**Background**

A maker of radio-control components wants a small guarded quadcopter, flown through its own camera, for people learning first-person-view flying and for filming close to people and walls. Pupils will bump it, drop it and change batteries many times a day. The maker has a toolroom, presses, machining, die casting, plastics and rubber moulding, finishing and board assembly. It also has the usual suppliers of castings, extrusions, springs, motors and electronics, but works no fibre laminates.

**Goals**

- A quadcopter of the 2.5 inch (63.5 mm) propeller class, with a guard all round each propeller.
- Seven minutes of hover on 7.4 V, drawing no more than 48 W.
- Full thrust of at least twice the take-off weight.
- A camera that can be set from level to 30 degrees up, and whose lens is not the first thing to meet a flat wall.
- Battery changes without tools; propellers and guards replaced without soldering.

**Constraints**

- 20,000 aircraft a year.
- No more than 170 mm square in plan and 80 mm high; take-off mass at most 190 g with battery.
- Outdoor use, -20 to 60 °C.
- Battery: two-cell, 850 mAh, 24 x 60 x 16 mm, each size within 1 mm, with an XT30 plug.
- Camera: 19 mm wide, with one M2 thread in each side.
- Video transmitter: 27 mm square, M2 holes on a 20 mm square, up to 9 W, needing cooling.
- Flight board: 38 mm square, holes on a 25.5 mm square, to be shielded from vibration.
- Height and flow sensor: a clear 30 degree cone straight down.

---

**What the flying asks for**

I plan on 165 g at take-off; with the materials chosen below, the parts come to about 173 g, so I size for that. Each rotor then carries 173 / 4 = 43 g in hover. Twice the weight means 87 g a rotor at full thrust.

The pack holds 7.4 x 0.85 = 6.3 Wh. Seven minutes at 48 W takes 5.6 Wh, so little is left for extra mass or drag.

Thrust hardly loads the frame. Knocks do: on the feet in a bad landing, and on the rings against a wall.

**Where the propellers go**

The usual layout puts motors and propellers above the frame, beside the battery. The battery bay is 28.3 mm wide. With 2 mm of air each side and 63.5 mm propellers, the rotors must stand 95.8 mm apart. Add a guard ring 75.2 mm across and the aircraft is 171 mm wide, over the limit before it has a cover.

So I hang the motors under the frame and let the propellers push from below. The battery then lies above the discs, and the rotors close up to 77.8 mm apart, 110 mm on the diagonal. The rings span 153 mm. The cost is that the covered bay shades a strip up to about 9 mm deep of each rear disc's inflow.

**One plate carries everything**

A single moulding for frame and guard would save screws, but one cracked ring would then scrap the part that carries the motors and their soldered leads. I separate them: a flat plate above, and a replaceable guard below on four posts.

The plate is 2 mm aluminium 7075-T6. Carbon laminate of the same shape would be roughly 10 g lighter, but the maker does not work it. At 20,000 a year the plate is stamped, which suits a flat outline with windows. Each motor pad has two struts, 4.3 mm wide. If one strut took all of a rotor's 1.13 N at 35 mm, the stress would be 1.13 x 35 / 2.87 = 14 MPa.

The flight board hangs under the middle on rubber grommets. Set square to the nose, its corners would reach 25.6 mm along the diagonals, over discs that begin 23.2 mm from the centre. Turned 45 degrees, it shows each motor an edge and clears the discs by 4.2 mm in plan.

**Rings without spokes**

The motors hang from the plate, so the guard needs no spokes in the propellers' wake. It is one moulding in PA6-GF30: four rings 1.3 mm thick with flared lips, joined by webs, small ties and the post seats. Four hollow feet run down from the webs. Everything draws up or down, mostly with about a degree of draft, so two mould plates do it without slides.

The blade tips clear the flare by about 2.1 mm and run about 2 mm below the lip. The posts are 12 mm long, which leaves 11 mm of open height between rings and plate for air. A shallow pod between the rings holds the height and flow sensor, looking down through a window.

**Motor, propeller and shaft**

The motor is a bought 1303 outrunner of 10,000 rpm/V with a plain 1.5 mm shaft in two ball bearings. It drives the propeller directly. Its constant is 0.95 mN m/A.

| | Needed | Available |
|---|---|---|
| Hover, about 22,000 rpm | 2.8 A x 0.95 = 2.7 mN m | 4 mN m lasting |
| Full thrust, about 35,000 rpm | 7.3 A x 0.95 = 6.9 mN m | 7 mN m peak |

I estimate 115 g a rotor at full thrust, 460 g in all. The board caps the pack's current at 28 A, under the 30 A of pack and plug.

A screwed propeller needs a flanged bell and tiny screws. I use a push fit: a bore of 1.43 mm on the 1.5 mm shaft, with thrust pressing the hub against the bell. The propellers are moulded in PA6, which flows into blades 0.7 mm thick. Neighbouring rotors turn opposite ways, so there are two of each hand.

The motor screws are M2 x 4. Through 2 mm of plate they end level with the motor's 2 mm base, about 0.7 mm short of the coils.

**A battery that slides in**

A strap round the pack's middle would have to thread through the 3.8 mm between plate and flight board. Instead the pack slides in from the tail, over a plastic floor and under a moulded tunnel, both PC-ABS. Two foam pads take up the spread in pack sizes.

The floor's tail is the latch: a tongue 1.2 mm thick with a barb 3.4 mm high. About 3 N on its lip sinks it between the plate's two rear rails. The barb's ends bear in slots in the tunnel's walls, so a pack thrown backwards loads the walls and not the spring. Windows in the walls let finger and thumb draw the pack out.

**Camera, transmitter and covers**

A PC-ABS hood clamps the camera between its cheeks with two M2 screws. Friction holds the tilt, and ribs stop it at level and at 30 degrees. With the aircraft level, the lens rim stays at least 11 mm behind the front of the rings. Nose down it needs the hood's shelter too. The lens rim swings 14.05 mm from the tilt screws, so a line from the rings to the hood's nose must pass further out than that. With the nose 58.3 mm ahead of the aircraft's centre the line passes at 13.1 mm, and the lens of a level camera can touch a flat wall first at about 23 to 29 degrees of pitch. So the nose reaches 61 mm forward, and the line passes at 14.9 mm. With the camera at 30 degrees the nose stands up to 3 mm ahead of the glass; the first pictures must show whether it darkens their top corners.

The transmitter stands upright behind the camera, in the air that enters round the lens. A bent aluminium bracket leads its heat into the plate. A soft TPE canopy covers the bay and radio gear, and lets air out through gills.

**Leads**

Motor leads are taped under the inner struts. The leads to the camera, transmitter and receiver pass the plate in a rubber grommet. The sensor's lead is 18 mm long, where the way round by a blade tip is 36 mm, so it cannot be caught. The board's power plug is tied into a cradle on the guard's rear web, where the pack's plug meets it in the open.

A short past that plug would drop the aircraft and could set the pack alight, so the red lead has a 40 A fuse, soldered to the plug. At three quarters of its rating it carries 40 x 0.75 = 30 A, over the board's 28 A. I put pack and leads at 30 mOhm, so a short draws about 7.4 / 0.03 = 250 A and opens it.

**Assembly and service**

1. Fit board screws, posts and motors to the plate.
2. Hang the board, solder the motor leads from below and tape them.
3. Screw on battery floor and tunnel, then transmitter, then hood with camera.
4. Screw on the guard with its sensor; tie in the power plug.
5. Fit canopy, antenna and two rubber pins.
6. Push on the propellers, backing each shaft through the hole above it; slide in the battery.

A propeller pulls off. A guard comes away after one cable tie, one small plug and four screws.

**Check against the brief**

| Target | Verdict |
|---|---|
| 170 mm square | Met: 153 mm wide, about 158 mm long with the pack's lead loop |
| 80 mm high | Met: 71 mm |
| 190 g | About 173 g, by summed part masses; to be weighed again with the changes below |
| 7 minutes at 48 W | To be tested with the changes below, which add mass; needs 89% of the pack |
| Twice the weight in thrust | To be tested; estimate 115 / 47 = 2.4 at the rear rotors, which carry most |
| Guard round each propeller | Met: 67.2 mm bores round 63.5 mm propellers |
| Bumps and drops many times a day | Missed: the posts yield at a level drop of some 0.3 m, and a hard knock can push a ring onto a blade |
| Camera 0 to 30 degrees | Met; the picture's top corners at 30 degrees to be tested |
| Lens not first to meet a flat wall | Met at every tilt, level and nose down, by at least 14.9 - 14.05 = 0.9 mm as drawn; the supplier must confirm how far the lens screws out |
| Battery without tools, repairs without solder | Met; life of the latch, bent to about 25 MPa at each change, to be tested |
| Battery, camera, transmitter and board fits | Met: the bay is 25.5 x 17.5 mm for packs up to 25 x 17, its foam takes 59 to 61; the rest match in width and holes |
| Board shielded from vibration | To be tested: four grommets, against 22,000 / 60 = 367 turns a second in hover |
| Sensor's 30 degree cone | Met: the laser's edge needs 4.6 + 2.2 x tan 15° = 5.2 mm, the window gives 5.7 |
| Transmitter cooling | To be tested |
| -20 to 60 °C outdoors | Missed with a usual LiPo pack: at -20 °C it gives less than the 89% above, at 60 °C it starts at its limit and heats itself; one rated for both must be found. To be tested: pack when cold; propeller grip and transmitter when hot |
| 20,000 a year | Met in the choice of processes; line rates to be proved |

These weak spots remain, of which I accept only balance:

- **Posts:** I estimate that they yield at about 310 N on the feet, a level drop of some 0.3 m onto a hard floor. They are spare parts, but pupils will drop it many times a day: the feet need rubber caps and the posts more strength, both to be sized by drop tests in which the posts still yield before the plate.
- **Rings:** a hard knock can push one onto a blade. The speed controller then stops driving that rotor. On three rotors it would tumble under power, perhaps into someone, so the board then stops all four; knock tests must show how much stiffer the rings have to be.
- **Balance:** the centre of mass lies about 3 mm aft, so each rear rotor carries 173 / 2 x 41.9 / 77.8 = 47 g in hover.
- **Cooling:** motors and board rely on moving air and are not rated for full load in still air. Pupils will hold full throttle against a wall, so the board needs a temperature limit and, as it cannot feel the motors' heat, a limit on their time above lasting torque, both set by heat runs at 60 °C.
- **Supply:** a cold pack has more resistance and drives less current into a short, so short tests at -20 °C must show that the fuse still opens in time.

The rubber caps, the stronger posts and rings and the limits on temperature and torque are not in the model that follows. They hold up its release, and so do the pack, the short tests and the heat runs.

design.py (build123d, millimetres) builds the pieces and their assembly, and ends with product, the parts list, where each made piece names the folder of its shop programs. Its other words: bodies: what moves as one, the first standing still; joins: how the copies of a body hold; joints: a tree, each at 0 in the pose drawn; holds_by: the pair that keeps a setting, or hand, or load; stops: copies that meet at the end of a range; cables: drawn only; order: each copy with the way it comes from, and how far; show: about six seconds of the product at work; in_place: wound, tied or threaded where it sits; yearly: how many are made in a year; spec: the ratings, loads, sizes and flows of such a product; turn: leaves its place by turning; drives: what moves each axis; tools: tool points with their payload; balances: it walks, flies, swims or balances; tolerances: datums, sizes and fits that matter, by piece. Part 1 of 2:

FILE: design.py
"""A guarded 2.5 inch pusher quadcopter for first-person-view flying. The nose points to -y, the left side is +x."""
import functools
from math import radians, sqrt, tan

from build123d import *


# ---- Layout
DIAGONAL = 110
ARM = DIAGONAL / 2 / sqrt(2)
PLATE_Z, PLATE_T = 33, 2
DECK = PLATE_Z + PLATE_T
STRUT_ANGLE = 25  # of each inner strut to the keel line; the motor's leads leave along it
ROTORS = {"front left": (1, -1), "front right": (-1, -1), "rear right": (-1, 1), "rear left": (1, 1)}
BLADE_ANGLES = {"front left": 32, "front right": 45, "rear right": 85, "rear left": 40}
POST_RADIUS, POST_D, POST_L, POST_THREAD, POST_CHAMFER = 32.3, 3, 12, 4.8, 0.1
POST_FOOT_D, POST_FOOT_H = 4, 0.8  # spreads the screw's load on the guard, sunk in its seat
POST_Z = PLATE_Z - POST_L
POSTS = [(POST_RADIUS, 0), (0, POST_RADIUS), (-POST_RADIUS, 0), (0, -POST_RADIUS)]
M2, M2_PITCH, M2_CORE, M2_CLEAR = 2, 0.4, 1.6, 2.2
PILOT_D, BOSS_D, BOSS_H = 1.6, 4.2, 7.5  # for 2 mm thread-forming screws
DRAFT = 1

# ---- Main plate
PAD_R, RELIEF_D, MOTOR_PCD = 7.3, 4.5, 9  # motor face: 4 x M2 on a 9 mm circle
STRUT_W, INNER_STRUT_L = 4.3, 35
RAIL_X, RAIL_W, PRONG_Y, PRONG_R, TAIL_Y = 11.3, 5, -63.3, 2.9, 54
FRONT_STRUT_Y, REAR_STRUT_Y = -53.8, 49.5
BODY_Y = (-44, 36)  # aft of this the battery latch sinks between the rails
WAIST = [(RAIL_X, 27), (24.5, 11.5), (32.3, 2.6)]
LUG_R, LUG_WINDOW = 3.6, [(20.8, -5), (28, 0), (20.8, 5)]
CORNER_R, WINDOW_R = 2.5, 1.2
BOARD_WINDOW = (24, 27)  # lightens the plate over the board, within the battery floor's rim
REAR_WINDOW, REAR_WINDOW_Y = (18, 5), 24.5  # lightens it between the board's rear screw and the latch's root
CABLE_Y, CABLE_BORE, CABLE_HOLE, CABLE_FLANGE = -25.3, 5, 7, (10, 1.5)  # the leads' grommet
SINK_D, REAR_POST = 4.5, POSTS[1]  # the screws under the battery and its holder lie flush

# ---- Guard
RING_Z, RING_TOP, RING_BORE, RING_WALL = 14.5, 22, 33.6, 1.3
LIP_R, LIP_T, LIP_LAND, FLARE_Z, FLARE_R = 37.6, 0.8, 0.6, 18, 4.3
WEB_TOP, WEB_IN, WEB_OUT, WEB_HALF, WEB_BLEND = 21.8, 54, 58.5, 12.4, 4
FOOT_TIP, FOOT_ROOT = 2.3, 4.9
FOOT_POCKET = [(4.6, WEB_TOP), (4.4, 16.5), (3.4, 15), (2.4, 9.5)]
GUARD_WALL = 1.2
GUARD_R, BOSS_R = GUARD_WALL / 2, 0.25  # inside corners; the roots of the pod's bosses
WEB_CORE, WEB_CORE_D, WEB_CORE_Z = 7, 2, 19.6  # cored from below beside each foot
TIE_RADIUS, TIE_T, TIE_Z = 44.6, 1.6, 17.5
SEAT_Z, SEAT_L, SEAT_D = 18.4, 6.8, 4.4
POD_Y, POD_W, POD_L, POD_CORNER, POD_Z, POD_TOP = -4, 25.8, 14.2, 3, 7.5, 15.5
KEEL_Z = 10  # above the pod's rounded edge
KEEL = [(10.4, KEEL_Z), (17, KEEL_Z), (27.6, SEAT_Z), (29.6, SEAT_Z), (29.6, WEB_TOP), (27, WEB_TOP), (19, POD_TOP), (10.4, POD_TOP)]
KEEL_T, KEEL_ANGLES = 1.5, (0, 180, 270)
GATE_Y, GATE_D = -28.3, 1.4
FLOW_Z, FLOW_SCREW_X, FLOW_WINDOW = 12.7, 8.6, (11.4, 7.4)
CRADLE_END, CRADLE_CHEEK, CRADLE_SILL, CRADLE_DIVIDER, CRADLE_PLAY = 64.6, (57.4, 3), (8.6, 0.9), (1.2, 4), 0.1  # cheek: front, height; sill and divider: width, height

# ---- Canopy: each facet runs through three corners of the left side
CANOPY_WALL = 1.2
RIDGE, PEAK, BROW, TAIL = (0, 5, 71.1), (12.9, 7.4, 70.4), (12.9, -40.4, 65.6), (12.3, 62.8, 56.4)
CREASE_FRONT, CREASE_PEAK, CREASE_TAIL = (15.3, -38, 61.3), (16.4, 9, 63.2), (14.9, 64, 51.2)
SIDE_LEAN = 1.5
CHEEK_FOOT, CHEEK_FRONT, CHEEK_REAR, CHEEK_TOP = (19.8, -20, DECK), (19.2, -7, 54.5), (19.2, 8.5, 54.5), (16.3, 0, 61)
STEP_FRONT, STEP_REAR, STEP_LOW = (16.8, -21.8, DECK), (16.4, 10.2, 58), (16.1, 29.8, 47.4)
NOSE_CUT = [(-40.4, 75), (-40.4, 64), (-37.9, 59.4), (-37.4, 52), (-33.6, 50), (-32, 40), (-32, 30), (-80, 30), (-80, 75)]
TAIL_CUT = [(62.8, 75), (62.8, 55), (65.2, 51), (65.6, 47.6), (59.6, 47.6), (59.6, 43), (54.8, 43), (54.8, 30), (80, 30), (80, 75)]
SIDE_CUT = [(3, 30), (3, DECK), (12.5, 47), (49.6, 47), (49.6, 42.2), (44.6, 42.2), (45.4, 37), (47, DECK), (47, 30)]
GILL = [(-21, 37), (-17.6, 37), (-6.3, 54), (-9.7, 54)]
STRAKE, STRAKE_Y = [(15.2, 41), (18.6, 35.6), (18.6, DECK), (15.2, DECK)], -32
BROW_Y, BROW_HALF = -30.5, 11.4
CANOPY_SCREW, CANOPY_SEAT_X = (-34.4, 54), 15.8
PIN_AT, PIN_NECK, PIN_HOLE, PIN_BARB, PIN_TIP = (9.6, 54.6), 2, 2.3, 3.2, 1.3
PIN_HEAD = [(3.45, 0), (3.45, 0.8), (2.6, 1.5), (1.7, 1.6), (1.6, 2.5), (0.4, 4.5)]
ANTENNA_AT, ANTENNA_KNEE, ANTENNA_WHIP, ANTENNA_D, ANTENNA_NECK = (10, 60.3), (2, 2.6, 0.9), (1.4, -0.6, 2.5), 2.8, 1.4
QUARTER_WAVE, SLEEVE_X, SLEEVE_D, WHIP_D = 13, 4.6, 2, 1.2  # at 5.8 GHz; the dipole's sleeve and the root of its whip lie under the roof

# ---- Camera hood
HOOD_WALL, HOOD_END = 1.5, -27
HOOD_TOE, HOOD_HEEL, HOOD_CHIN = (12.1, -64.3, DECK), (12.5, HOOD_END, DECK), (11.5, -59.3, 58)
HOOD_NOSE, HOOD_KNEE, HOOD_BACK = (0, -61, 62.4), (0, -50, 65.8), (0, HOOD_END, 66.3)
HOOD_NOSE_EDGE, HOOD_KNEE_EDGE, HOOD_BACK_EDGE, HOOD_CREASE = (8.4, -58.3, 61.7), (8.3, -49.6, 65), (8.4, HOOD_END, 65.5), (11.6, -45, 60.4)
ARCH_FOOT, ARCH_R, ARCH_Z = 10.3, 9.3, 51.2
HOOD_SLOTS, HOOD_SLOT_W, HOOD_SLOT_Y = (-4.6, 0, 4.6), 2.6, -34.6
VENTS = [(-39.5, 44.2, 9), (-39.5, 48.2, 9), (-41, 52.2, 6), (-56.4, 39, 5)]  # y, z, length
VENT_W, VENT_SLANT, PIVOT_RECESS = 1.6, 10, 3.4
HOOD_BOSS, PEG_D, PEG_H = (9.3, -40.4), 1.9, 1.8
PIVOT, CAMERA_TILT, TILT_RANGE, CAMERA_SEAT_X, CLAMP_W = (-51, 46.8), 15, 30, 11.7, 5
STOP_X, STOP_T, STOP_REACH = 7.4, 1.1, (8.6, 10.6)

# ---- Camera: "micro" size, 19 wide with one M2 hole a side
CAMERA, CAMERA_FRONT, CAMERA_BACK, CAMERA_THREAD = (19, 20, 19), 3.2, 5.2, 4.6
LENS_D, LENS_FRONT = 14, 12.4

# ---- Battery bay
BATTERY, BATTERY_Y, BATTERY_CORNER = (24, 60, 16), 21, 2  # 2S 850 mAh pouch pack
BATTERY_FRONT, BATTERY_END = BATTERY_Y - BATTERY[1] / 2, BATTERY_Y + BATTERY[1] / 2
BAY_PLAY = 1.5  # in width and height; the bay takes packs of 23 to 25 by 58 to 61.5 by 15 to 17
FLOOR_T, FLOOR_RIB, FLOOR_SOLID, FLOOR_RAMP = 1.2, 0.7, 18, 4
BATTERY_Z = DECK + FLOOR_RIB + FLOOR_T
CEILING = BATTERY_Z + BATTERY[2] + BAY_PLAY
FOAM, FOAM_CORNER, FRONT_SQUEEZE, TOP_SQUEEZE = (12, 10, 6), 1.5, 1.8, 1.4  # soft open-cell foam, about 15 kPa at this squeeze
TOP_PAD_Y, TOP_PAD_SLANT, PAD_PLAY = 27, 6, 0.6
HOLDER_WALL, HOLDER_ROOF_END, HOLDER_END, HOLDER_END_Z, HOLDER_FLARE = 1.1, 48.5, 57, 44, (0.6, 1.8)
HOLDER_TOP = CEILING + HOLDER_WALL
HOLDER_R, FLANGE_R = HOLDER_WALL / 2, 0.3  # inside corners, with one wall more outside; the flanges' roots, clear of the screw heads
HOLDER_LEAN = (CEILING - BATTERY_Z) * tan(radians(DRAFT))
HOLDER_HALF = (BATTERY[0] + BAY_PLAY) / 2 + HOLDER_LEAN + HOLDER_WALL
HOLDER_FRONT = BATTERY_FRONT - FOAM[2] + FRONT_SQUEEZE - HOLDER_LEAN / 2 - HOLDER_WALL
FLANGE_X, FLANGE_Y, FLANGE_T = 16.2, (-7, 12), 2.1
FINGER_WINDOW = [(16, BATTERY_Z), (18, 48), (43, 48), (44.5, BATTERY_Z)]
LATCH_W, LATCH_ROOT, LATCH_SLIT, LATCH_BARB, LATCH_PLAY = 16.8, 28, 1.2, 3.4, 0.3
LATCH_LAND, LATCH_RAMP, LATCH_LIP = 3.3, 6, 2.5
BOLT_T, BOLT_DEPTH, BOLT_SWING = 1.6, 2, 12  # the barb's two ends, which bear in the holder's walls; they tip so far as the latch sinks
EAR_X, EAR_W, EAR_KNEE, EAR_END, EAR_T = 6.2, 5.7, 51.2, 57.4, 1.2

# ---- Radio gear
VTX, VTX_HOLES, VTX_Z, VTX_BOARD_T, VTX_STAGE = (27, 27, 4.8), 20, 50.5, 1, (13, 18, 1.1)  # the power stage lies on its back
BRACKET_T, BRACKET_BACK, BRACKET_TOE, BRACKET_TOP, BRACKET_CORNER, BRACKET_SCREW = 1.2, -15.2, -26.7, 63.5, 1.5, (9.5, -24.3)
NOTCH_R = CABLE_FLANGE[0] / 2 + 0.2  # the bracket's foot passes round the grommet
SPACER, THERMAL_PAD_T = (3.6, 1.5), 0.5
RECEIVER, RECEIVER_Y = (20, 12.7, 3.5), 8
AERIAL_X, AERIAL_RISE, AERIAL_L, AERIAL_D = -7, 10, 31, 0.8  # a quarter wave at 2.4 GHz, clear of the pack

# ---- Flight board and power lead
BOARD, BOARD_T, BOARD_HOLES, BOARD_HOLE_D = 38, 1.2, 25.5, 3  # 25.5 x 25.5 "whoop" pattern
BOARD_CORNER, BOARD_NOSE = 3, 6.2  # the front corner is cut back to pass the leads
ESC_TURNS = {"front left": 180, "front right": 90, "rear right": 0, "rear left": 270}  # each speed controller faces its motor
MOTOR_PAD_Y, PHASE_PITCH = 17.4, 5.65  # on the underside, open to the soldering iron
BATTERY_PADS = [(14.2, 16.9), (16.9, 14.2)]  # plus, minus
SOCKETS = {"usb": (5.1, 5.1, -45), "camera": (-5.1, -11.6, 0), "radio": (-5.1, -6.2, 0), "video": (-11.6, -5.6, 270), "flow": (11.6, -3.5, 90)}  # x, y, turn, on the underside
BOARD_TURN = 45  # set diagonally, an edge to each motor
BOARD_RADIUS = BOARD_HOLES / sqrt(2)
BOARD_SCREWS = [(BOARD_RADIUS, 0), (0, BOARD_RADIUS), (-BOARD_RADIUS, 0), (0, -BOARD_RADIUS)]
NUT_H, GROMMET_D, GROMMET_FLANGE = 1.6, 4.2, 2.2
BOARD_Z = PLATE_Z - NUT_H - GROMMET_FLANGE - BOARD_T
XT30, XT30_POLES, XT30_BEVEL, XT30_GRIP = (10.2, 11.2, 5.2), 5, 1.2, 0.04  # Amass XT30U, 20.1 long when mated: minus at the bevelled side, plus at the square one
XT30_Y, XT30_Z = WEB_IN + GUARD_WALL, RING_TOP + XT30[2] / 2
XT30_MATE, XT30_NOSE, XT30_CUP, XT30_CUP_D, XT30_WAIST, XT30_SLEEVE = 3.9, 6, 2.5, 2.8, 0.4, (3.3, 4)
FUSE, FUSE_PIN = (3.6, 3.6, 10.5), XT30_SLEEVE[1] - XT30_CUP  # in its heat-shrink; the pin reaches the red cup through the cup's sleeve
TIE_W, TIE_THICK, XT30_TIE_Y = 2.5, 0.9, 61.4
PHASE_D, POWER_D, SIGNAL_D, COAX_D, BEND = 1.1, 2.2, 0.8, 1.1, 3.2  # wires, the flat signal leads by their thickness; their bend radius in diameters
TAPE_AT, TAPE_L, TAPE_T = 19, 8, 0.15
SOCKET_H = 4.3  # JST SH

# ---- Motor, class 1303, from its mounting face down
BASE_T, BASE_R, TUBE_D, TUBE_END = 2, 6.3, 5.2, -8.6
BEARING = (1.5, 4, 2)  # 681X-ZZ
STATOR_D, STATOR_H, STATOR_Z, COIL_Z, TEETH, POLES = 13, 3, -7.9, -3.3, 9, 12
BELL_D, BELL_WALL, BELL_TOP, BELL_CAP, MOTOR_H = 17, 0.7, -4.6, -9.1, 10.2
AIR_GAP, SHAFT_D, SHOULDER_D, SHOULDER_H = 0.2, 1.5, 2.5, 0.4
SHAFT_FREE, CAP_SEAM = 3.8, 0.15

# ---- Propeller, 2.5 x 1.2 inch (63.5 across)
PROP_PITCH, HUB_D, HUB_H, HUB_FLOOR, PROP_GRIP, PROP_LEAD_IN = 30.5, 5.4, 5, 1, 0.07, 0.2
PROP_BORE_BAND = 0.032  # each way, checked with pin gauges
BLADE = [(1.6, 1.7, -1.9, 1.7), (4, 2.4, -2.6, 1.4), (8, 3.5, -3.5, 1), (13, 4.3, -4.5, 0.9),  # radius, leading edge, trailing edge, thickness
         (19, 3.9, -4.3, 0.8), (25, 3.1, -3.7, 0.75), (29, 2.1, -3.3, 0.7), (31.6, 0.4, -3.1, 0.7)]
BLADE_EDGE, BLADE_SLOPE = 0.25, 0.62
BLADE_BACK = [(0.12, 0.5), (0.35, 0.9), (0.65, 1), (0.9, 0.7)]  # share of the chord from the trailing edge, share of the hump
PROP_Z = PLATE_Z - MOTOR_H - SHOULDER_H - HUB_H

UP = (Align.CENTER, Align.CENTER, Align.MIN)
DOWN = (Align.CENTER, Align.CENTER, Align.MAX)


def facet(a, b, c, outward=(1, 0, 1)):
    """The plane through three corners, facing out of the shell."""
    a, b, c = Vector(a), Vector(b), Vector(c)
    normal = (b - a).cross(c - a)
    return Plane(origin=a, z_dir=normal if normal.dot(Vector(outward)) > 0 else -normal)


def across(corner):
    return (-corner[0], *corner[1:])


def leaning(corner, z):
    """The point of the canopy's side that lies under a corner."""
    return (corner[0] + (corner[2] - z) * tan(radians(SIDE_LEAN)), corner[1], z)


def faceted(facets, inset, low, high):
    """A block between two corners on the left side, cut by each facet and mirrored."""
    with BuildPart() as body:
        with Locations(low):
            Box(*(Vector(high) - Vector(low)), align=Align.MIN)
        for plane in facets:
            split(bisect_by=plane.offset(-inset), keep=Keep.BOTTOM)
        mirror(about=Plane.YZ)
    return body.part


def outline(plane, corners):
    with BuildSketch(plane) as sketch:
        with BuildLine():
            Polyline(*corners, close=True)
        make_face()
    return sketch.sketch


def both_ways(half):
    """An outline from its right half."""
    return [*half, *[(-u, v) for u, v in reversed(half)]]


def pilot(depth, way):
    """A cored pilot hole for a thread-forming screw, from z = 0 up (1) or down (-1)."""
    tip = PILOT_D / 2 - depth * tan(radians(0.6))
    return Solid.make_cone(PILOT_D / 2, tip, depth, Plane((0, 0, 0), z_dir=(0, 0, way)))


def sharp_corners(face):
    ends = [(edge @ t, edge % t) for edge in face.edges() for t in (0, 1)]
    ways = lambda corner: [way for at, way in ends if (at - Vector(corner)).length < 1e-4]
    return [corner for corner in face.vertices() if Vector.cross(*ways(corner)).length > 0.05]


def heading(sx, sy):
    """The way from a motor along its inner strut."""
    return -sy * (90 + sx * STRUT_ANGLE)


MOTORS = [Location((sx * ARM, sy * ARM, PLATE_Z), (0, 0, heading(sx, sy))) for sx, sy in ROTORS.values()]
MOTOR_SCREWS = [tuple((motor * Rot(0, 0, 45 + 90 * k) * Pos(MOTOR_PCD / 2, 0)).position)[:2] for motor in MOTORS for k in range(4)]
HOOD_SCREWS = [(s * HOOD_BOSS[0], HOOD_BOSS[1]) for s in (1, -1)]
HOLDER_SCREWS = [(s * FLANGE_X, y) for s in (1, -1) for y in FLANGE_Y]
BRACKET_SCREWS = [(s * BRACKET_SCREW[0], BRACKET_SCREW[1]) for s in (1, -1)]
PEGS = [(s * RAIL_X, PRONG_Y) for s in (1, -1)]
VTX_SCREWS = [(sx * VTX_HOLES / 2, sy * VTX_HOLES / 2) for sx, sy in ROTORS.values()]
FLUSH_SCREWS = [*BOARD_SCREWS, REAR_POST]
FLOW_SCREWS = [(s * FLOW_SCREW_X, POD_Y) for s in (1, -1)]
BRACKET_FACE = Plane((0, BRACKET_BACK - BRACKET_T, VTX_Z), x_dir=(1, 0, 0), z_dir=(0, -1, 0))
FRONT_SEAT = Plane(Location((0, BATTERY_FRONT - FOAM[2] + FRONT_SQUEEZE, (BATTERY_Z + CEILING) / 2), (-90 - DRAFT, 0, 0)))
TOP_SEAT = Plane(Location((0, TOP_PAD_Y, BATTERY_Z + BATTERY[2] + FOAM[2] - TOP_SQUEEZE), (180 + TOP_PAD_SLANT, 0, 0)))

ROOF = facet(PEAK, across(PEAK), TAIL)
REAR_BEVEL = facet(PEAK, TAIL, CREASE_PEAK)
FRONT_SIDE = facet(CREASE_FRONT, CREASE_PEAK, leaning(CREASE_PEAK, DECK))
CANOPY_FACETS = [facet(RIDGE, PEAK, BROW), ROOF, facet(PEAK, BROW, CREASE_PEAK), REAR_BEVEL, FRONT_SIDE, facet(CREASE_TAIL, CREASE_PEAK, leaning(CREASE_PEAK, DECK))]
CHEEK_FACETS = [facet(CHEEK_FOOT, CHEEK_FRONT, CHEEK_REAR), facet(CHEEK_FRONT, CHEEK_REAR, CHEEK_TOP), facet(CHEEK_FOOT, CHEEK_FRONT, STEP_FRONT), facet(STEP_REAR, STEP_LOW, CHEEK_REAR)]
HOOD_FACETS = [facet(HOOD_TOE, HOOD_HEEL, HOOD_CHIN), facet(HOOD_TOE, across(HOOD_TOE), HOOD_NOSE), facet(HOOD_NOSE, HOOD_KNEE, HOOD_KNEE_EDGE), facet(HOOD_KNEE, HOOD_BACK, HOOD_KNEE_EDGE),
               facet(HOOD_NOSE_EDGE, HOOD_KNEE_EDGE, HOOD_CHIN), facet(HOOD_KNEE_EDGE, HOOD_BACK_EDGE, HOOD_CREASE)]


def roof_z(y, depth=0):
    """The height of the canopy's rear roof, or of a plane so far inside it."""
    return PEAK[2] - (ROOF.z_dir.Y * (y - PEAK[1]) + depth) / ROOF.z_dir.Z


def on_roof(x, y):
    return Plane(origin=(x, y, roof_z(y)), x_dir=(1, 0, 0), z_dir=ROOF.z_dir)


def under_roof(x, y, depth):
    """Where a pin's axis passes so far inside the roof."""
    return tuple(on_roof(x, y).offset(-depth).origin)


# ---------------------------------------------------------------- airframe

@functools.cache
def plate_outline():
    with BuildSketch() as plan:
        with Locations((0, sum(BODY_Y) / 2)):
            Rectangle(2 * RAIL_X, BODY_Y[1] - BODY_Y[0])
        Polygon(*[(x, -y) for x, y in WAIST], *reversed(WAIST), align=None)
        SlotCenterPoint((RAIL_X, (PRONG_Y + TAIL_Y) / 2), (RAIL_X, TAIL_Y), RAIL_W)
        for sy, end in ((-1, FRONT_STRUT_Y), (1, REAR_STRUT_Y)):
            pad = Vector(ARM, sy * ARM)
            for root in (Vector(RAIL_X, end), pad + Vector(INNER_STRUT_L, 0).rotate(Axis.Z, heading(1, sy))):
                SlotCenterPoint((pad + root) / 2, root, STRUT_W)
            with Locations(pad):
                Circle(PAD_R)
        with Locations(PEGS[0]):
            Circle(PRONG_R)
        with Locations(POSTS[0]):
            Circle(LUG_R)
        mirror(about=Plane.YZ)
        fillet(sharp_corners(plan.face()), CORNER_R)
        with BuildSketch(mode=Mode.PRIVATE) as windows:
            Polygon(*LUG_WINDOW, align=None)
            mirror(about=Plane.YZ)
            fillet(windows.vertices(), WINDOW_R)
            RectangleRounded(*BOARD_WINDOW, CORNER_R)
            with Locations((0, REAR_WINDOW_Y)):
                RectangleRounded(*REAR_WINDOW, WINDOW_R)
        add(windows.sketch, mode=Mode.SUBTRACT)
    return plan.sketch


PLATE_HOLES = {M2_CLEAR: [*MOTOR_SCREWS, *POSTS, *HOOD_SCREWS, *BOARD_SCREWS, *PEGS], CABLE_HOLE: [(0, CABLE_Y)],
               RELIEF_D: [(sx * ARM, sy * ARM) for sx, sy in ROTORS.values()], M2: [*HOLDER_SCREWS, *BRACKET_SCREWS]}  # the last are tapped


def make_main_plate():
    """Forked arms carry the motor pads; two prongs carry the hood's legs."""
    with BuildPart() as plate:
        extrude(plate_outline(), PLATE_T)
        with Locations((0, 0, PLATE_T)):
            for d, places in PLATE_HOLES.items():
                with Locations(*places):
                    Hole(d / 2)
            with Locations(*FLUSH_SCREWS):
                CounterSinkHole(M2_CLEAR / 2, SINK_D / 2, counter_sink_angle=90)
    return plate.part


@functools.cache
def duct_air():
    """The inside of the four ducts, up to the middle of their walls."""
    mid = RING_BORE + RING_WALL / 2
    with BuildPart() as air:
        revolve(outline(Plane.XZ, [(0, RING_Z), (mid, RING_Z), (mid + 0.1, FLARE_Z), (mid + 1, RING_TOP - 1.7), (LIP_R - 0.3, RING_TOP - LIP_T / 2), (LIP_R - 0.3, RING_TOP + 1), (0, RING_TOP + 1)]), Axis.Z)
    return [Pos(sx * ARM, sy * ARM) * air.part for sx, sy in ROTORS.values()]


def duct():
    lean = (FLARE_Z - RING_Z) * tan(radians(DRAFT))
    with BuildPart() as ring:
        with BuildSketch(Plane.XZ):
            with BuildLine():
                Polyline((RING_BORE + RING_WALL + lean, FLARE_Z), (RING_BORE + RING_WALL, RING_Z), (RING_BORE, RING_Z), (RING_BORE + lean, FLARE_Z))
                RadiusArc((RING_BORE + lean, FLARE_Z), (LIP_R - LIP_LAND, RING_TOP), FLARE_R)
                Polyline((LIP_R - LIP_LAND, RING_TOP), (LIP_R, RING_TOP), (LIP_R, RING_TOP - LIP_T))
                RadiusArc((RING_BORE + RING_WALL + lean, FLARE_Z), (LIP_R, RING_TOP - LIP_T), FLARE_R - 0.8)
            make_face()
        revolve(axis=Axis.Z)
    return ring.part


@functools.cache
def foot_pocket():
    with BuildPart() as pocket:
        with BuildSketch(Plane.YZ) as profile:
            Polygon(*both_ways(FOOT_POCKET[::-1]), align=None)
            fillet(profile.vertices().filter_by(lambda corner: corner.Y < WEB_TOP - 1), GUARD_WALL)
        extrude(amount=WEB_OUT)
        for x, way in ((WEB_IN + GUARD_WALL, -1), (WEB_OUT - GUARD_WALL, 1)):
            split(bisect_by=Plane((x, 0, WEB_TOP), z_dir=(way, 0, -tan(radians(DRAFT)))), keep=Keep.BOTTOM)
        sides = pocket.faces().sort_by(Axis.X)
        fillet([edge for side in (sides[0], sides[-1]) for edge in side.edges().sort_by(Axis.Z)[:-1]], GUARD_R)
    return pocket.part


def web(bottom):
    """Spans two ducts on +x, from its top down to that height."""
    with BuildPart() as block:
        with BuildSketch(Plane.XY.offset(WEB_TOP)):
            with Locations((WEB_IN, 0)):
                Rectangle(WEB_OUT - WEB_IN + WEB_BLEND / 2, 2 * WEB_HALF + 2, align=(Align.MIN, Align.CENTER))
            with Locations((WEB_OUT, 0)):
                RectangleRounded(4 * WEB_BLEND, 2 * WEB_HALF, WEB_BLEND, align=(Align.MIN, Align.CENTER), mode=Mode.SUBTRACT)
        extrude(amount=bottom - WEB_TOP, taper=DRAFT)
    return block.part


def bridge():
    """What joins two ducts, along +x: the post's seat, a tie and the web."""
    with BuildPart() as spans:
        add(web(RING_Z))
        for radius, length, bottom in ((TIE_RADIUS, TIE_T, TIE_Z), (POST_RADIUS, SEAT_L, SEAT_Z)):
            with BuildSketch(Plane.XY.offset(WEB_TOP)):
                with Locations((radius, 0)):
                    Rectangle(length, WEB_HALF)
            extrude(amount=bottom - WEB_TOP, taper=DRAFT)
    return spans.part


def foot():
    """Tapers down from the web."""
    with BuildPart() as fin:
        add(web(0))
        with BuildSketch(Plane.YZ) as front:
            Polygon(*both_ways([(FOOT_TIP, 0), (FOOT_ROOT, RING_Z), (2 * WEB_HALF, RING_Z), (2 * WEB_HALF, RING_TOP)]), align=None)
            fillet([v for v in front.vertices() if abs(v.X) < WEB_HALF and v.Y > 1], CORNER_R)
            fillet(front.vertices().group_by(Axis.Y)[0], 0.6)
        extrude(amount=LIP_R + ARM, mode=Mode.INTERSECT)
        split(bisect_by=Plane.XY.offset(RING_Z), keep=Keep.BOTTOM)
    return fin.part


def web_cores():
    with BuildPart() as cores:
        add(foot_pocket())
        with Locations(((WEB_IN + WEB_OUT) / 2, 0, WEB_CORE_Z)), GridLocations(0, 2 * WEB_CORE, 1, 2):
            Cone(WEB_CORE_D / 2 + 0.1, WEB_CORE_D / 2, WEB_CORE_Z - POD_Z - 4, align=DOWN)
    return cores.part


def keel():
    with BuildPart() as rib:
        with BuildSketch(Plane.XY.offset(RING_TOP)):
            Rectangle(4 * POST_RADIUS, KEEL_T)
        extrude(amount=POD_Z - RING_TOP, taper=DRAFT / 2)
        extrude(outline(Plane.XZ, KEEL), KEEL_T, both=True, mode=Mode.INTERSECT)
    return rib.part


def pod(inset=0):
    """The cup for the flow module, or the room in it."""
    with BuildPart() as cup:
        with BuildSketch(Plane.XY.offset(POD_TOP)):
            with Locations((0, POD_Y)):
                RectangleRounded(POD_W - 2 * inset, POD_L - 2 * inset, POD_CORNER - inset)
        extrude(amount=POD_Z + inset - POD_TOP, taper=DRAFT)
        fillet(cup.edges().group_by(Axis.Z)[0], GUARD_R + GUARD_WALL - inset)
    return cup.part


def rising(edges):
    """The edges that run up a wall, not along it."""
    return edges.filter_by(lambda edge: abs((edge @ 1 - edge @ 0).Z) > GUARD_R / 2)


def plug_cradle():
    """Holds the XT30 behind the rear foot: a sill takes the push, a rib in the plug's recess the pull, and a divider parts the poles"""
    inner = XT30[0] / 2 + CRADLE_PLAY
    with BuildPart() as cradle:
        with BuildSketch(Plane.XY.offset(RING_TOP)):
            with Locations((0, CRADLE_CHEEK[0])):
                Rectangle(2 * (inner + GUARD_WALL), CRADLE_END - CRADLE_CHEEK[0], align=(Align.CENTER, Align.MIN))
        extrude(amount=-GUARD_WALL)
        with BuildSketch(Plane.XY.offset(RING_TOP)):
            with Locations((0, (CRADLE_CHEEK[0] + CRADLE_END) / 2)), GridLocations(2 * inner + GUARD_WALL, 0, 2, 1):
                Rectangle(GUARD_WALL, CRADLE_END - CRADLE_CHEEK[0])
        extrude(amount=CRADLE_CHEEK[1], taper=DRAFT)
        with Locations((0, XT30_TIE_Y, RING_TOP)):
            Box(2 * inner + GUARD_WALL, TIE_W, XT30_WAIST, align=UP)
        for width, height in (CRADLE_SILL, CRADLE_DIVIDER):
            with BuildSketch(Plane.XY.offset(WEB_TOP)):
                with Locations((0, WEB_IN)):
                    Rectangle(width, GUARD_WALL, align=(Align.CENTER, Align.MIN))
            extrude(amount=height, taper=DRAFT)
    return cradle.part


def make_guard():
    """Four flared ducts, bridged by webs with feet; the belly pod hangs on three keels."""
    with BuildPart() as guard:
        with PolarLocations(0, 4):
            add(bridge())
        add(duct_air(), mode=Mode.SUBTRACT)
        with GridLocations(2 * ARM, 2 * ARM, 2, 2):
            add(duct())
        fillet(rising(guard.edges(Select.NEW)).filter_by(lambda root: max(abs(root.center().X), abs(root.center().Y)) < WEB_IN + GUARD_WALL), GUARD_R)
        with PolarLocations(0, 4):
            add(foot())
            add(web_cores(), mode=Mode.SUBTRACT)
        add(pod())
        with Locations(*[Rot(0, 0, a) for a in KEEL_ANGLES]):
            add(keel())
        fillet(rising(guard.edges(Select.NEW)), GUARD_R)
        with Locations((0, GATE_Y, WEB_TOP)):
            Cylinder(GATE_D / 2, RING_TOP - WEB_TOP, align=UP)  # gate pad
        add(plug_cradle())
        fillet(guard.edges(Select.NEW).sort_by_distance((0, WEB_OUT, RING_TOP - GUARD_WALL))[0], GUARD_R)
        add(pod(GUARD_WALL), mode=Mode.SUBTRACT)
        with Locations(*[(x, y, POD_Z + GUARD_WALL) for x, y in FLOW_SCREWS]):
            Cone(BOSS_D / 2, BOSS_D / 2 - 0.1, FLOW_Z - POD_Z - GUARD_WALL, align=UP)
        fillet(guard.edges(Select.LAST).group_by(Axis.Z)[0], BOSS_R)
        with Locations(*[(x, y, FLOW_Z) for x, y in FLOW_SCREWS]):
            add(pilot(FLOW_Z - POD_Z, -1), mode=Mode.SUBTRACT)
        with BuildSketch(Plane.XY.offset(POD_Z)):
            with Locations((0, POD_Y)):
                RectangleRounded(*FLOW_WINDOW, 2)
        extrude(amount=GUARD_WALL, mode=Mode.SUBTRACT)
        with Locations(*[(x, y, POST_Z) for x, y in POSTS]):
            Cone(SEAT_D / 2, SEAT_D / 2 + 0.05, RING_TOP - POST_Z, align=UP, mode=Mode.SUBTRACT)
            Cylinder(M2_CLEAR / 2 + 0.1, POST_Z - SEAT_Z, align=DOWN, mode=Mode.SUBTRACT)
    return guard.part


def make_post():
    with BuildPart() as post:
        Cylinder(POST_D / 2, POST_L, align=UP)
        Cylinder(POST_FOOT_D / 2, POST_FOOT_H, align=UP)
        rims = post.edges().filter_by(GeomType.CIRCLE).sort_by(Axis.Z)
        chamfer([rims[0], rims[-1]], POST_CHAMFER)
        Cylinder(M2_CORE / 2, POST_L, align=UP, mode=Mode.SUBTRACT)
        with Locations((0, 0, 0), (0, 0, POST_L - POST_THREAD)):
            Cylinder(M2 / 2, POST_THREAD, align=UP, mode=Mode.SUBTRACT)
    return post.part


# ---------------------------------------------------------------- covers

@functools.cache
def canopy_hull(inset=0):
    """The canopy's skin with its two cheeks, or the room inside it, open at both ends."""
    with BuildPart() as hull:
        add(faceted(CANOPY_FACETS, inset, (0, -75, DECK), (25, 78, 80)))
        add(faceted(CHEEK_FACETS, inset, (PEAK[0], -30, DECK), (25, 40, CHEEK_TOP[2])))
    return hull.part


def make_canopy():
    """A soft faceted shell with an air gill in each cheek."""
    with BuildPart() as canopy:
        add(canopy_hull())
        with BuildPart(mode=Mode.PRIVATE) as fittings:
            extrude(outline(Plane.XZ.offset(-STRAKE_Y), STRAKE), CANOPY_WALL, dir=(0, 1, 0))
            with Locations(Plane.YZ.offset(CANOPY_SEAT_X)), Locations(CANOPY_SCREW):
                Cylinder(BOSS_D / 2, CANOPY_WALL, align=DOWN)
            mirror(about=Plane.YZ)
        add(fittings.part)
        add(canopy_hull(CANOPY_WALL), mode=Mode.SUBTRACT)
        for cut in (NOSE_CUT, TAIL_CUT, SIDE_CUT, GILL):
            extrude(outline(Plane.YZ, cut), 25, both=True, mode=Mode.SUBTRACT)
        with BuildSketch(Plane.YZ):
            with Locations(CANOPY_SCREW):
                Circle(M2_CLEAR / 2)
        extrude(amount=25, both=True, mode=Mode.SUBTRACT)
        with BuildSketch(Plane.XY.offset(CREASE_TAIL[2])):
            with Locations((0, BROW_Y)):
                Rectangle(2 * BROW_HALF, 20, align=(Align.CENTER, Align.MAX))
            with Locations(*[under_roof(x, y, CANOPY_WALL / 2)[:2] for x, y in (PIN_AT, (-PIN_AT[0], PIN_AT[1]), ANTENNA_AT)]):
                Circle(PIN_HOLE / 2)
            with Locations(ANTENNA_AT):
                Rectangle(ANTENNA_NECK, BOSS_D, align=(Align.CENTER, Align.MIN))  # the antenna snaps in from the tail
        extrude(amount=25, mode=Mode.SUBTRACT)
    return canopy.part


@functools.cache
def hood_hull(inset=0, end=HOOD_END):
    return faceted(HOOD_FACETS, inset, (0, -70, DECK), (20, end, 75))


@functools.cache
def hood_arch():
    with BuildPart() as arch:
        with BuildSketch(Plane.XZ.offset(-PIVOT[0] + CLAMP_W)):
            with BuildLine():
                Polyline((-ARCH_R, ARCH_Z), (-ARCH_FOOT, DECK), (ARCH_FOOT, DECK), (ARCH_R, ARCH_Z))
                ThreePointArc((ARCH_R, ARCH_Z), (0, ARCH_Z + ARCH_R - 0.2), (-ARCH_R, ARCH_Z))
            make_face()
        extrude(amount=15, dir=(0, -1, 0))
    return arch.part


def lens_stop():
    """A rib under the nose, which the lens barrel meets at full tilt"""
    barrel = Plane(Location((0, *PIVOT), (-TILT_RANGE, 0, 0))).offset(LENS_D / 2)
    near, far = (barrel.from_local_coords((0, -reach, 0)) for reach in STOP_REACH)
    with BuildPart() as rib:
        with BuildSketch(Plane.XY.offset(near.Z)):
            with Locations((0, (near.Y + far.Y) / 2)):
                Rectangle(STOP_T, near.Y - far.Y)
        extrude(amount=10, taper=-DRAFT)
        split(bisect_by=barrel, keep=Keep.TOP)
        add(hood_hull(HOOD_WALL / 2), mode=Mode.INTERSECT)
    return rib.part


def make_camera_hood():
    """An arched shield on two legs; its cheeks clamp the camera."""
    with BuildPart() as left:
        # clamp pad for the camera
        with BuildSketch(Plane.XY.offset(PIVOT[1] - CLAMP_W / 2)):
            with Locations((CAMERA[0] / 2 + CLAMP_W / 2 * tan(radians(DRAFT / 2)), PIVOT[0])):
                Rectangle(CLAMP_W, CLAMP_W, align=(Align.MIN, Align.CENTER))
        extrude(amount=22, taper=-DRAFT / 2)
        with BuildSketch(Plane.XY.offset(DECK)):
            with Locations(HOOD_BOSS):
                Circle(BOSS_D / 2)
                Rectangle(BOSS_D, BOSS_D, align=(Align.MIN, Align.CENTER))
        extrude(amount=BOSS_H, taper=-DRAFT)
        # the camera's back meets this rib when it looks level
        with BuildSketch(Plane.XY.offset(DECK + BOSS_H)):
            with Locations((STOP_X, PIVOT[0] + CAMERA_BACK)):
                Rectangle(HOOD_WALL, HOOD_BOSS[1] - PIVOT[0] - CAMERA_BACK - 0.5, align=Align.MIN)
        extrude(amount=-BOSS_H, taper=DRAFT)
        add(hood_hull(HOOD_WALL / 2), mode=Mode.INTERSECT)
        with Locations(Plane.YZ.offset(CHEEK_FOOT[0])), Locations(CANOPY_SCREW):
            Cone(BOSS_D / 2 + 0.2, BOSS_D / 2 - 0.1, CHEEK_FOOT[0] - HOOD_CHIN[0] + HOOD_WALL / 2, align=DOWN)
        split(bisect_by=FRONT_SIDE.offset(-CANOPY_WALL), keep=Keep.BOTTOM)
        with Locations((*PEGS[0], DECK)):
            Cone(PEG_D / 2 - 0.15, PEG_D / 2, PEG_H, align=DOWN)
        mirror(about=Plane.YZ)
    with BuildPart() as hood:
        add(hood_hull())
        add(hood_hull(HOOD_WALL), mode=Mode.SUBTRACT)
        add(hood_arch(), mode=Mode.SUBTRACT)
        add(left.part)
        add(lens_stop())
        with BuildSketch(Plane.YZ):
            for y, z, length in VENTS:
                with Locations((y, z)):
                    SlotOverall(length, VENT_W, rotation=-VENT_SLANT)
            with Locations(PIVOT):
                Circle(M2_CLEAR / 2)
            with Locations(CANOPY_SCREW):
                Circle(PILOT_D / 2)
        extrude(amount=20, both=True, mode=Mode.SUBTRACT)
        for s in (1, -1):
            with BuildSketch(Plane.YZ.offset(s * CAMERA_SEAT_X)):
                with Locations((PIVOT[0], PIVOT[1] + PIVOT_RECESS / 2)):
                    SlotCenterToCenter(PIVOT_RECESS, BOSS_D, rotation=90)
            extrude(amount=s * HOOD_WALL, mode=Mode.SUBTRACT)
        with BuildSketch(Plane.XY.offset(HOOD_NOSE[2])):
            with Locations(*[(x, HOOD_END) for x in HOOD_SLOTS]):
                SlotOverall(2 * (HOOD_END - HOOD_SLOT_Y), HOOD_SLOT_W, rotation=90)
        extrude(amount=10, mode=Mode.SUBTRACT)
        with Locations(*[(x, y, DECK) for x, y in HOOD_SCREWS]):
            add(pilot(BOSS_H - 0.9, 1), mode=Mode.SUBTRACT)
    return hood.part


@functools.cache
def holder_hull(inset=0, end=HOLDER_END):
    """The tunnel with the raised seat of its top pad, or the room in it."""
    lean = tan(radians(DRAFT))
    facets = [Plane((HOLDER_HALF, 0, BATTERY_Z), z_dir=(1, 0, lean)), Plane((0, HOLDER_FRONT, BATTERY_Z), z_dir=(0, -1, lean)), Plane.XY.offset(HOLDER_TOP)]
    radius = HOLDER_R + HOLDER_WALL - inset
    with BuildPart() as seat:
        with BuildSketch(Plane.XY.offset(CEILING)):
            with Locations((0, TOP_PAD_Y + PAD_PLAY / 2)):
                Rectangle(*(side + 2 * (PAD_PLAY + HOLDER_WALL - inset) for side in FOAM[:2]))
        extrude(amount=FOAM[2], taper=DRAFT)
        split(bisect_by=TOP_SEAT.offset(inset - HOLDER_WALL), keep=Keep.TOP)
        fillet(seat.edges() - seat.faces().sort_by(Axis.Z)[0].edges(), radius)
    with BuildPart() as hull:
        add(faceted(facets, inset, (0, -20, BATTERY_Z), (20, end, 60)))
        fillet(hull.edges() - hull.faces().sort_by(Axis.Z)[0].edges() - hull.faces().sort_by(Axis.Y)[-1].edges(), radius)
        add(seat.part)
        fillet(hull.faces().filter_by(Plane.XY).sort_by(Axis.Z)[-1].inner_wires()[0].edges(), HOLDER_R + inset)
    return hull.part


def holder_flare():
    """The lead-in at the tunnel's mouth."""
    inner = HOLDER_HALF - HOLDER_WALL
    with BuildPart() as flare:
        corners = [(inner, HOLDER_END - HOLDER_FLARE[1]), (inner + 1.5 * HOLDER_FLARE[0], HOLDER_END + HOLDER_FLARE[1] / 2)]
        extrude(outline(Plane.XY.offset(BATTERY_Z), both_ways(corners)), CEILING - BATTERY_Z, dir=(0, 0, 1), taper=DRAFT)
    return flare.part


def wall_openings():
    """In each wall a window, through which finger and thumb slide the pack out, and a slot for the latch's bolt."""
    front, rear, top = BATTERY_END - LATCH_PLAY, BATTERY_END + BOLT_DEPTH + LATCH_PLAY / 3, BATTERY_Z + LATCH_BARB + LATCH_PLAY
    with BuildSketch(Plane.YZ) as openings:
        Polygon(*reversed(FINGER_WINDOW), align=None)
        fillet(openings.vertices().group_by(Axis.Y)[-1], CORNER_R)
        Polygon((front - LATCH_PLAY, BATTERY_Z), (rear + (top - BATTERY_Z) * tan(radians(BOLT_SWING)), BATTERY_Z), (rear, top), (front, top), align=None)
    return openings.sketch


def ear_underside():
    return [(HOLDER_ROOF_END, CEILING), *[(y, roof_z(y, CANOPY_WALL + EAR_T)) for y in (EAR_KNEE, EAR_END)]]


def make_battery_holder():
    """A tunnel over the floor, open at the tail. It carries the receiver and, on two ears, the canopy's tail"""
    with BuildPart() as left:
        back = [*[(y, roof_z(y, CANOPY_WALL)) for y in (EAR_END, EAR_KNEE - EAR_T / 2)], (HOLDER_ROOF_END - EAR_T / 2, HOLDER_TOP), (HOLDER_ROOF_END - EAR_T, CEILING)]
        extrude(outline(Plane.YZ.offset(EAR_X), [*ear_underside(), *back]), EAR_W, dir=(1, 0, 0))
        for x, way in ((EAR_X, -1), (EAR_X + EAR_W, 1)):
            split(bisect_by=Plane((x, 0, CEILING), z_dir=(way, 0, tan(radians(DRAFT)))), keep=Keep.BOTTOM)
        with Locations(under_roof(*PIN_AT, CANOPY_WALL + EAR_T / 2)):
            Cylinder(PIN_HOLE / 2, 3 * EAR_T, mode=Mode.SUBTRACT)
        with BuildSketch(Plane.XY.offset(BATTERY_Z)):
            with Locations(*[(FLANGE_X, y) for y in FLANGE_Y]):
                Circle(BOSS_D / 2)
                Rectangle(FLANGE_X - HOLDER_HALF + HOLDER_WALL / 2, BOSS_D, align=(Align.MAX, Align.CENTER))
                Circle(M2_CLEAR / 2, mode=Mode.SUBTRACT)
        extrude(amount=FLANGE_T)
        mirror(about=Plane.YZ)
    with BuildPart() as holder:
        add(holder_hull())
        add(holder_hull(HOLDER_WALL), mode=Mode.SUBTRACT)
        add(holder_flare(), mode=Mode.SUBTRACT)
        mouth = [(HOLDER_ROOF_END, HOLDER_TOP), (HOLDER_ROOF_END, CEILING), (HOLDER_END - HOLDER_LEAN / 2, HOLDER_END_Z), (HOLDER_END, BATTERY_Z), (EAR_END, BATTERY_Z), (EAR_END, HOLDER_TOP)]
        for opening in (outline(Plane.YZ, mouth), wall_openings()):
            extrude(opening, 20, both=True, mode=Mode.SUBTRACT)
        add(left.part)
        fillet([root for root in holder.edges(Select.NEW) if BATTERY_Z + FLANGE_T / 4 < root.center().Z < CEILING - HOLDER_WALL], FLANGE_R)
        for bevel in (REAR_BEVEL, facet(*map(across, (PEAK, TAIL, CREASE_PEAK)), outward=(-1, 0, 1))):
            split(bisect_by=bevel.offset(-CANOPY_WALL - 0.1), keep=Keep.BOTTOM)
    return holder.part


def latch_barb(inset=0):
    """A wedge with a square face behind the pack and a long lead-in, or the core in it."""
    top, foot = BATTERY_Z + LATCH_BARB, BATTERY_END + LATCH_LAND + LATCH_RAMP
    with BuildPart() as barb:
        with BuildSketch(Plane.XY.offset(BATTERY_Z - FLOOR_T)):
            with Locations((0, BATTERY_END + inset)):
                Rectangle(LATCH_W - 2 * inset, foot - BATTERY_END - inset, align=(Align.CENTER, Align.MIN))
        extrude(amount=FLOOR_T + LATCH_BARB - inset, taper=DRAFT if inset else 0)
        split(bisect_by=Plane((0, foot, BATTERY_Z), z_dir=(0, top - BATTERY_Z, LATCH_RAMP)).offset(-inset), keep=Keep.BOTTOM)
    return barb.part


def bolt_underside():
    return Plane(Location((0, BATTERY_END, BATTERY_Z + LATCH_BARB - BOLT_T), (BOLT_SWING, 0, 0)))


def make_battery_floor():
    """The pack slides on it, clear of the plate. Its tail is the latch, which 3 N on the lip sinks; the barb's ends are a bolt that bears in the holder's walls"""
    end, under = BATTERY_END - 2 * LATCH_PLAY, BATTERY_Z - FLOOR_T
    with BuildPart() as bolt:
        inner = HOLDER_HALF - HOLDER_WALL
        plan = [(HOLDER_HALF, BATTERY_END), (HOLDER_HALF, BATTERY_END + BOLT_DEPTH), (inner - LATCH_PLAY, BATTERY_END + BOLT_DEPTH), (LATCH_W / 2, BATTERY_END + LATCH_LAND)]
        extrude(outline(Plane.XY.offset(BATTERY_Z + LATCH_BARB), both_ways(plan)), BOLT_T, dir=(0, 0, -1))
        split(bisect_by=bolt_underside(), keep=Keep.TOP)
    with BuildPart() as floor:
        with BuildSketch(Plane.XY.offset(DECK)):
            with Locations((0, HOLDER_FRONT)):
                Rectangle(2 * HOLDER_HALF, end - HOLDER_FRONT, align=(Align.CENTER, Align.MIN))
            with Locations(*HOLDER_SCREWS):
                Circle(BOSS_D / 2)
            with Locations(*[(0, y) for y in FLANGE_Y]):
                Rectangle(2 * FLANGE_X, BOSS_D)
            with Locations(*HOLDER_SCREWS):
                Circle(M2_CLEAR / 2, mode=Mode.SUBTRACT)
            with Locations((0, end)), GridLocations(LATCH_W + LATCH_SLIT, 0, 2, 1):
                SlotOverall(2 * (end - LATCH_ROOT), LATCH_SLIT, rotation=90, mode=Mode.SUBTRACT)
        extrude(amount=BATTERY_Z - DECK)
        with BuildSketch(Plane.XY.offset(DECK)):  # hollow underneath, but for a rim, the latch's root and the ramp
            for width, front, rear in ((BATTERY[0], HOLDER_FRONT + FLOOR_T, LATCH_ROOT - FLOOR_SOLID), (BATTERY[0], LATCH_ROOT, end - FLOOR_RAMP), (LATCH_W + LATCH_SLIT, LATCH_ROOT, end)):
                with Locations((0, (front + rear) / 2)):
                    Rectangle(width, rear - front)
        extrude(amount=FLOOR_RIB, mode=Mode.SUBTRACT)
        ramp = [(end - FLOOR_RAMP, BATTERY_Z), (end, DECK + FLOOR_T), (end, BATTERY_Z)]
        extrude(outline(Plane.YZ, ramp), HOLDER_HALF - HOLDER_WALL - LATCH_PLAY, both=True, mode=Mode.SUBTRACT)
        with BuildSketch(Plane.XY.offset(under)) as tongue:
            with Locations((0, end - FLOOR_RAMP)):
                Rectangle(LATCH_W, BATTERY_END + LATCH_LAND + LATCH_RAMP + LATCH_LIP - end + FLOOR_RAMP, align=(Align.CENTER, Align.MIN))
            fillet(tongue.vertices().group_by(Axis.Y)[-1], LATCH_LIP - 0.5)
        extrude(amount=FLOOR_T)
        add([latch_barb(), bolt.part])
        add(latch_barb(FLOOR_T), mode=Mode.SUBTRACT)
    return floor.part

def make_video_bracket():
    """Stands the transmitter in the air that enters by the hood's arch, and leads its heat into the plate"""
    with BuildPart() as bracket:
        with BuildSketch(Plane.YZ) as section:
            Polygon((BRACKET_TOE, DECK), (BRACKET_BACK, DECK), (BRACKET_BACK, BRACKET_TOP), (BRACKET_BACK - BRACKET_T, BRACKET_TOP),
                    (BRACKET_BACK - BRACKET_T, DECK + BRACKET_T), (BRACKET_TOE, DECK + BRACKET_T), align=None)
            for inside, radius in ((0, 2 * BRACKET_T), (BRACKET_T, BRACKET_T)):
                fillet(section.vertices().sort_by_distance((BRACKET_BACK - inside, DECK + inside))[0], radius)
        extrude(amount=VTX[0] / 2, both=True)
        with BuildSketch(Plane.XY.offset(DECK)):
            with Locations((0, CABLE_Y - BOSS_D / 2)):
                SlotCenterToCenter(BOSS_D, 2 * NOTCH_R, rotation=90)
            with Locations(*BRACKET_SCREWS):
                Circle(M2_CLEAR / 2)
        extrude(amount=BRACKET_T, mode=Mode.SUBTRACT)
        fillet([*bracket.edges().filter_by(Axis.Y).group_by(Axis.Z)[-1], *bracket.edges().filter_by(Axis.Z).group_by(Axis.Y)[0]], BRACKET_CORNER)
        with Locations(BRACKET_FACE), Locations(*VTX_SCREWS):
            Cylinder(M2 / 2, BRACKET_T, align=DOWN, mode=Mode.SUBTRACT)
    return bracket.part


def barbed(grip):
    """The neck and barb of a push-in rubber part, down from z = 0."""
    return [(0, -grip - PIN_TIP), (PIN_NECK / 2 - 0.1, -grip - PIN_TIP), (PIN_BARB / 2, -grip - 0.4), (PIN_BARB / 2, -grip), (PIN_NECK / 2, -grip), (PIN_NECK / 2, 0)]


def make_canopy_pin():
    """A rubber pin with a cone to pull it by; it buttons the canopy's tail to the holder."""
    with BuildPart() as pin:
        revolve(outline(Plane.XZ, [*barbed(CANOPY_WALL + EAR_T), *PIN_HEAD, (0, PIN_HEAD[-1][1])]), Axis.Z)
    return pin.part


def make_foam_pad():
    with BuildPart() as pad:
        with BuildSketch():
            RectangleRounded(*FOAM[:2], FOAM_CORNER)
        extrude(amount=FOAM[2])
    return pad.part


# ---------------------------------------------------------------- rotors

def blade_slope(radius):
    """Rise over run across the blade: a constant pitch, eased at the root."""
    return min(PROP_PITCH / (radians(360) * radius), BLADE_SLOPE)


def blade_plane(radius):
    return Plane.YZ.offset(radius).shift_origin((radius, 0, HUB_H / 2 - 0.2))


def make_propeller_ccw():
    """Turns anticlockwise from above and blows down. Flat-bottomed aerofoils, 10% thick over the working span."""
    with BuildPart() as blade:
        for radius, lead, trail, thick in BLADE:
            slope = blade_slope(radius)
            half, hump = (size * sqrt(1 + slope ** 2) for size in (BLADE_EDGE / 2, thick - BLADE_EDGE))
            back = [(y := trail + share * (lead - trail), y * slope + half + part * hump) for share, part in BLADE_BACK]
            with BuildSketch(blade_plane(radius)):
                with BuildLine():
                    Polyline((lead, lead * slope + half), (lead, lead * slope - half), (trail, trail * slope - half), (trail, trail * slope + half))
                    Spline((trail, trail * slope + half), *back, (lead, lead * slope + half))
                make_face()
        loft()
    with BuildPart() as propeller:
        Cone(HUB_D / 2, HUB_D / 2 - 0.05, HUB_H, align=UP)
        with PolarLocations(0, 3):
            add(blade.part)
        bore = (SHAFT_D - PROP_GRIP) / 2  # a push fit on the plain 1.5 shaft, tight over the bore's whole band; thrust seats it on the bell
        with Locations((0, 0, HUB_H)):
            Cylinder(bore, HUB_H - HUB_FLOOR, align=DOWN, mode=Mode.SUBTRACT)
            Cone(bore, bore + PROP_LEAD_IN, PROP_LEAD_IN, align=DOWN, mode=Mode.SUBTRACT)
    return propeller.part


def make_propeller_cw():
    with BuildPart() as propeller:
        add(make_propeller_ccw())
        mirror(about=Plane.XZ, mode=Mode.REPLACE)
    return propeller.part


def make_motor_base():
    with BuildPart() as base:
        with BuildSketch():
            Circle(TUBE_D / 2 + 1)
            with PolarLocations(0, 2, 45, 180):
                SlotOverall(2 * BASE_R, 3.6)
            with PolarLocations(MOTOR_PCD / 2, 4, 45):
                Circle(M2 / 2, mode=Mode.SUBTRACT)
        extrude(amount=-BASE_T)
        Cylinder(TUBE_D / 2, -TUBE_END, align=DOWN)
        Cylinder(BEARING[1] / 2 - 0.4, -TUBE_END, align=DOWN, mode=Mode.SUBTRACT)
        with Locations((0, 0, 0), (0, 0, TUBE_END + BEARING[2])):
            Cylinder(BEARING[1] / 2, BEARING[2], align=DOWN, mode=Mode.SUBTRACT)
    return base.part


def make_motor_stator():
    with BuildPart() as stator:
        with BuildSketch(Plane.XY.offset(STATOR_Z)):
            Circle(STATOR_D / 2)
            Circle(STATOR_D / 2 - 0.5, mode=Mode.SUBTRACT)
            with PolarLocations(STATOR_D / 2, TEETH, 180 / TEETH):
                Rectangle(2, 1, mode=Mode.SUBTRACT)
            with PolarLocations(TUBE_D / 2, TEETH):
                Rectangle(STATOR_D / 2 - TUBE_D / 2 - 0.3, 1.1, align=(Align.MIN, Align.CENTER))
            Circle(TUBE_D / 2 + 0.7)
            Circle(TUBE_D / 2, mode=Mode.SUBTRACT)
        extrude(amount=STATOR_H)
    return stator.part


def make_motor_winding():
    """Nine coils and the ring of wire that links them."""
    with BuildPart() as coil:
        with BuildSketch(Plane.YZ.offset(3.5)):
            with Locations((0, STATOR_Z + STATOR_H / 2 + 0.4)):
                RectangleRounded(2.4, STATOR_H + 2.4, 0.8)
        with BuildSketch(Plane.YZ.offset(5.6)):
            with Locations((0, STATOR_Z + STATOR_H / 2 + 0.6)):
                RectangleRounded(3.5, STATOR_H + 3.2, 1.4)
        loft()
        with Locations((STATOR_D / 4, 0, STATOR_Z)):
            Box(STATOR_D / 2, 1.1, STATOR_H, align=UP, mode=Mode.SUBTRACT)
    with BuildPart() as winding:
        with PolarLocations(0, TEETH):
            add(coil.part)
        with BuildSketch(Plane.XY.offset(STATOR_Z + STATOR_H + 0.2)):
            Circle(4)
            Circle(TUBE_D / 2 + 0.2, mode=Mode.SUBTRACT)
        extrude(amount=0.7)
    return winding.part


def ring(outer, bore, height):
    with BuildPart() as part:
        with BuildSketch():
            Circle(outer / 2)
            Circle(bore / 2, mode=Mode.SUBTRACT)
        extrude(amount=height)
    return part.part


def make_motor_bearing():
    return ring(BEARING[1], BEARING[0], BEARING[2])


def make_motor_bell():
    """The steel ring and its vented cap."""
    inner = BELL_D / 2 - BELL_WALL
    seam = [(BELL_D / 2, BELL_CAP - CAP_SEAM), (BELL_D / 2 - CAP_SEAM, BELL_CAP), (BELL_D / 2, BELL_CAP + CAP_SEAM)]
    with BuildPart() as bell:
        revolve(outline(Plane.XZ, [(SHAFT_D / 2, -MOTOR_H), (BELL_D / 2 - 0.6, -MOTOR_H), (BELL_D / 2, 0.6 - MOTOR_H), *seam, (BELL_D / 2, BELL_TOP - 0.2), (BELL_D / 2 - 0.2, BELL_TOP),
                                   (inner, BELL_TOP), (inner, BELL_CAP), (1.3, BELL_CAP), (1.1, TUBE_END), (SHAFT_D / 2, TUBE_END)]), Axis.Z)
        with BuildSketch(Plane.XY.offset(BELL_CAP)):
            with PolarLocations(5.3, 6):
                SlotOverall(3.9, 3.2, rotation=90)
        extrude(amount=-BASE_T, mode=Mode.SUBTRACT)
        with Locations((0, 0, -MOTOR_H - SHOULDER_H)):
            add(ring(SHOULDER_D, SHAFT_D, SHOULDER_H))
    return bell.part


def make_motor_magnets():
    """Twelve arc magnets on their film of adhesive."""
    with BuildPart() as magnets:
        with BuildSketch(Plane.XY.offset(STATOR_Z - 0.1)):
            Circle(BELL_D / 2 - BELL_WALL)
            Circle(STATOR_D / 2 + AIR_GAP, mode=Mode.SUBTRACT)
            with PolarLocations(STATOR_D / 2, POLES):
                Rectangle(2.1, 0.5, mode=Mode.SUBTRACT)
        extrude(amount=STATOR_H + 0.2)
    return magnets.part


def make_motor_shaft():
    """With the washer and circlip that retain it."""
    with BuildPart() as shaft:
        with Locations((0, 0, 1.3)):
            Cylinder(SHAFT_D / 2, 1.3 + MOTOR_H + SHOULDER_H + SHAFT_FREE, align=DOWN)
        chamfer(shaft.edges().filter_by(GeomType.CIRCLE), 0.2)
        Cylinder(1.15, 0.3, align=UP)
        with Locations((0, 0, 0.3)):
            Cylinder(1.4, 0.3, align=UP)
    return shaft.part


# ---------------------------------------------------------------- electrics

def make_flight_board():
    with BuildPart() as board:
        with BuildSketch() as plan:
            Rectangle(BOARD, BOARD)
            nose, *others = plan.vertices().sort_by(Axis((0, 0, 0), (1, 1, 0)))
            fillet(others, BOARD_CORNER)
            chamfer(plan.vertices().sort_by_distance(nose)[0], BOARD_NOSE)
            with GridLocations(BOARD_HOLES, BOARD_HOLES, 2, 2):
                Circle(BOARD_HOLE_D / 2, mode=Mode.SUBTRACT)
        extrude(amount=BOARD_T)
    return board.part


def make_grommet():
    half = [(M2 / 2, -GROMMET_FLANGE), (BOARD_HOLE_D / 2, -GROMMET_FLANGE), (GROMMET_D / 2, -1), (GROMMET_D / 2, 0), (BOARD_HOLE_D / 2, 0)]
    with BuildPart() as grommet:
        revolve(outline(Plane.XZ, [*half, *[(r, BOARD_T - z) for r, z in reversed(half)]]), Axis.Z)
    return grommet.part


def make_cable_grommet():
    outer, lip = CABLE_FLANGE
    half = [(CABLE_BORE / 2, -lip), (outer / 2 - 1, -lip), (outer / 2, 1 - lip), (outer / 2, 0), (CABLE_HOLE / 2, 0)]
    with BuildPart() as grommet:
        revolve(outline(Plane.XZ, [*half, *[(r, PLATE_T - z) for r, z in reversed(half)]]), Axis.Z)
    return grommet.part
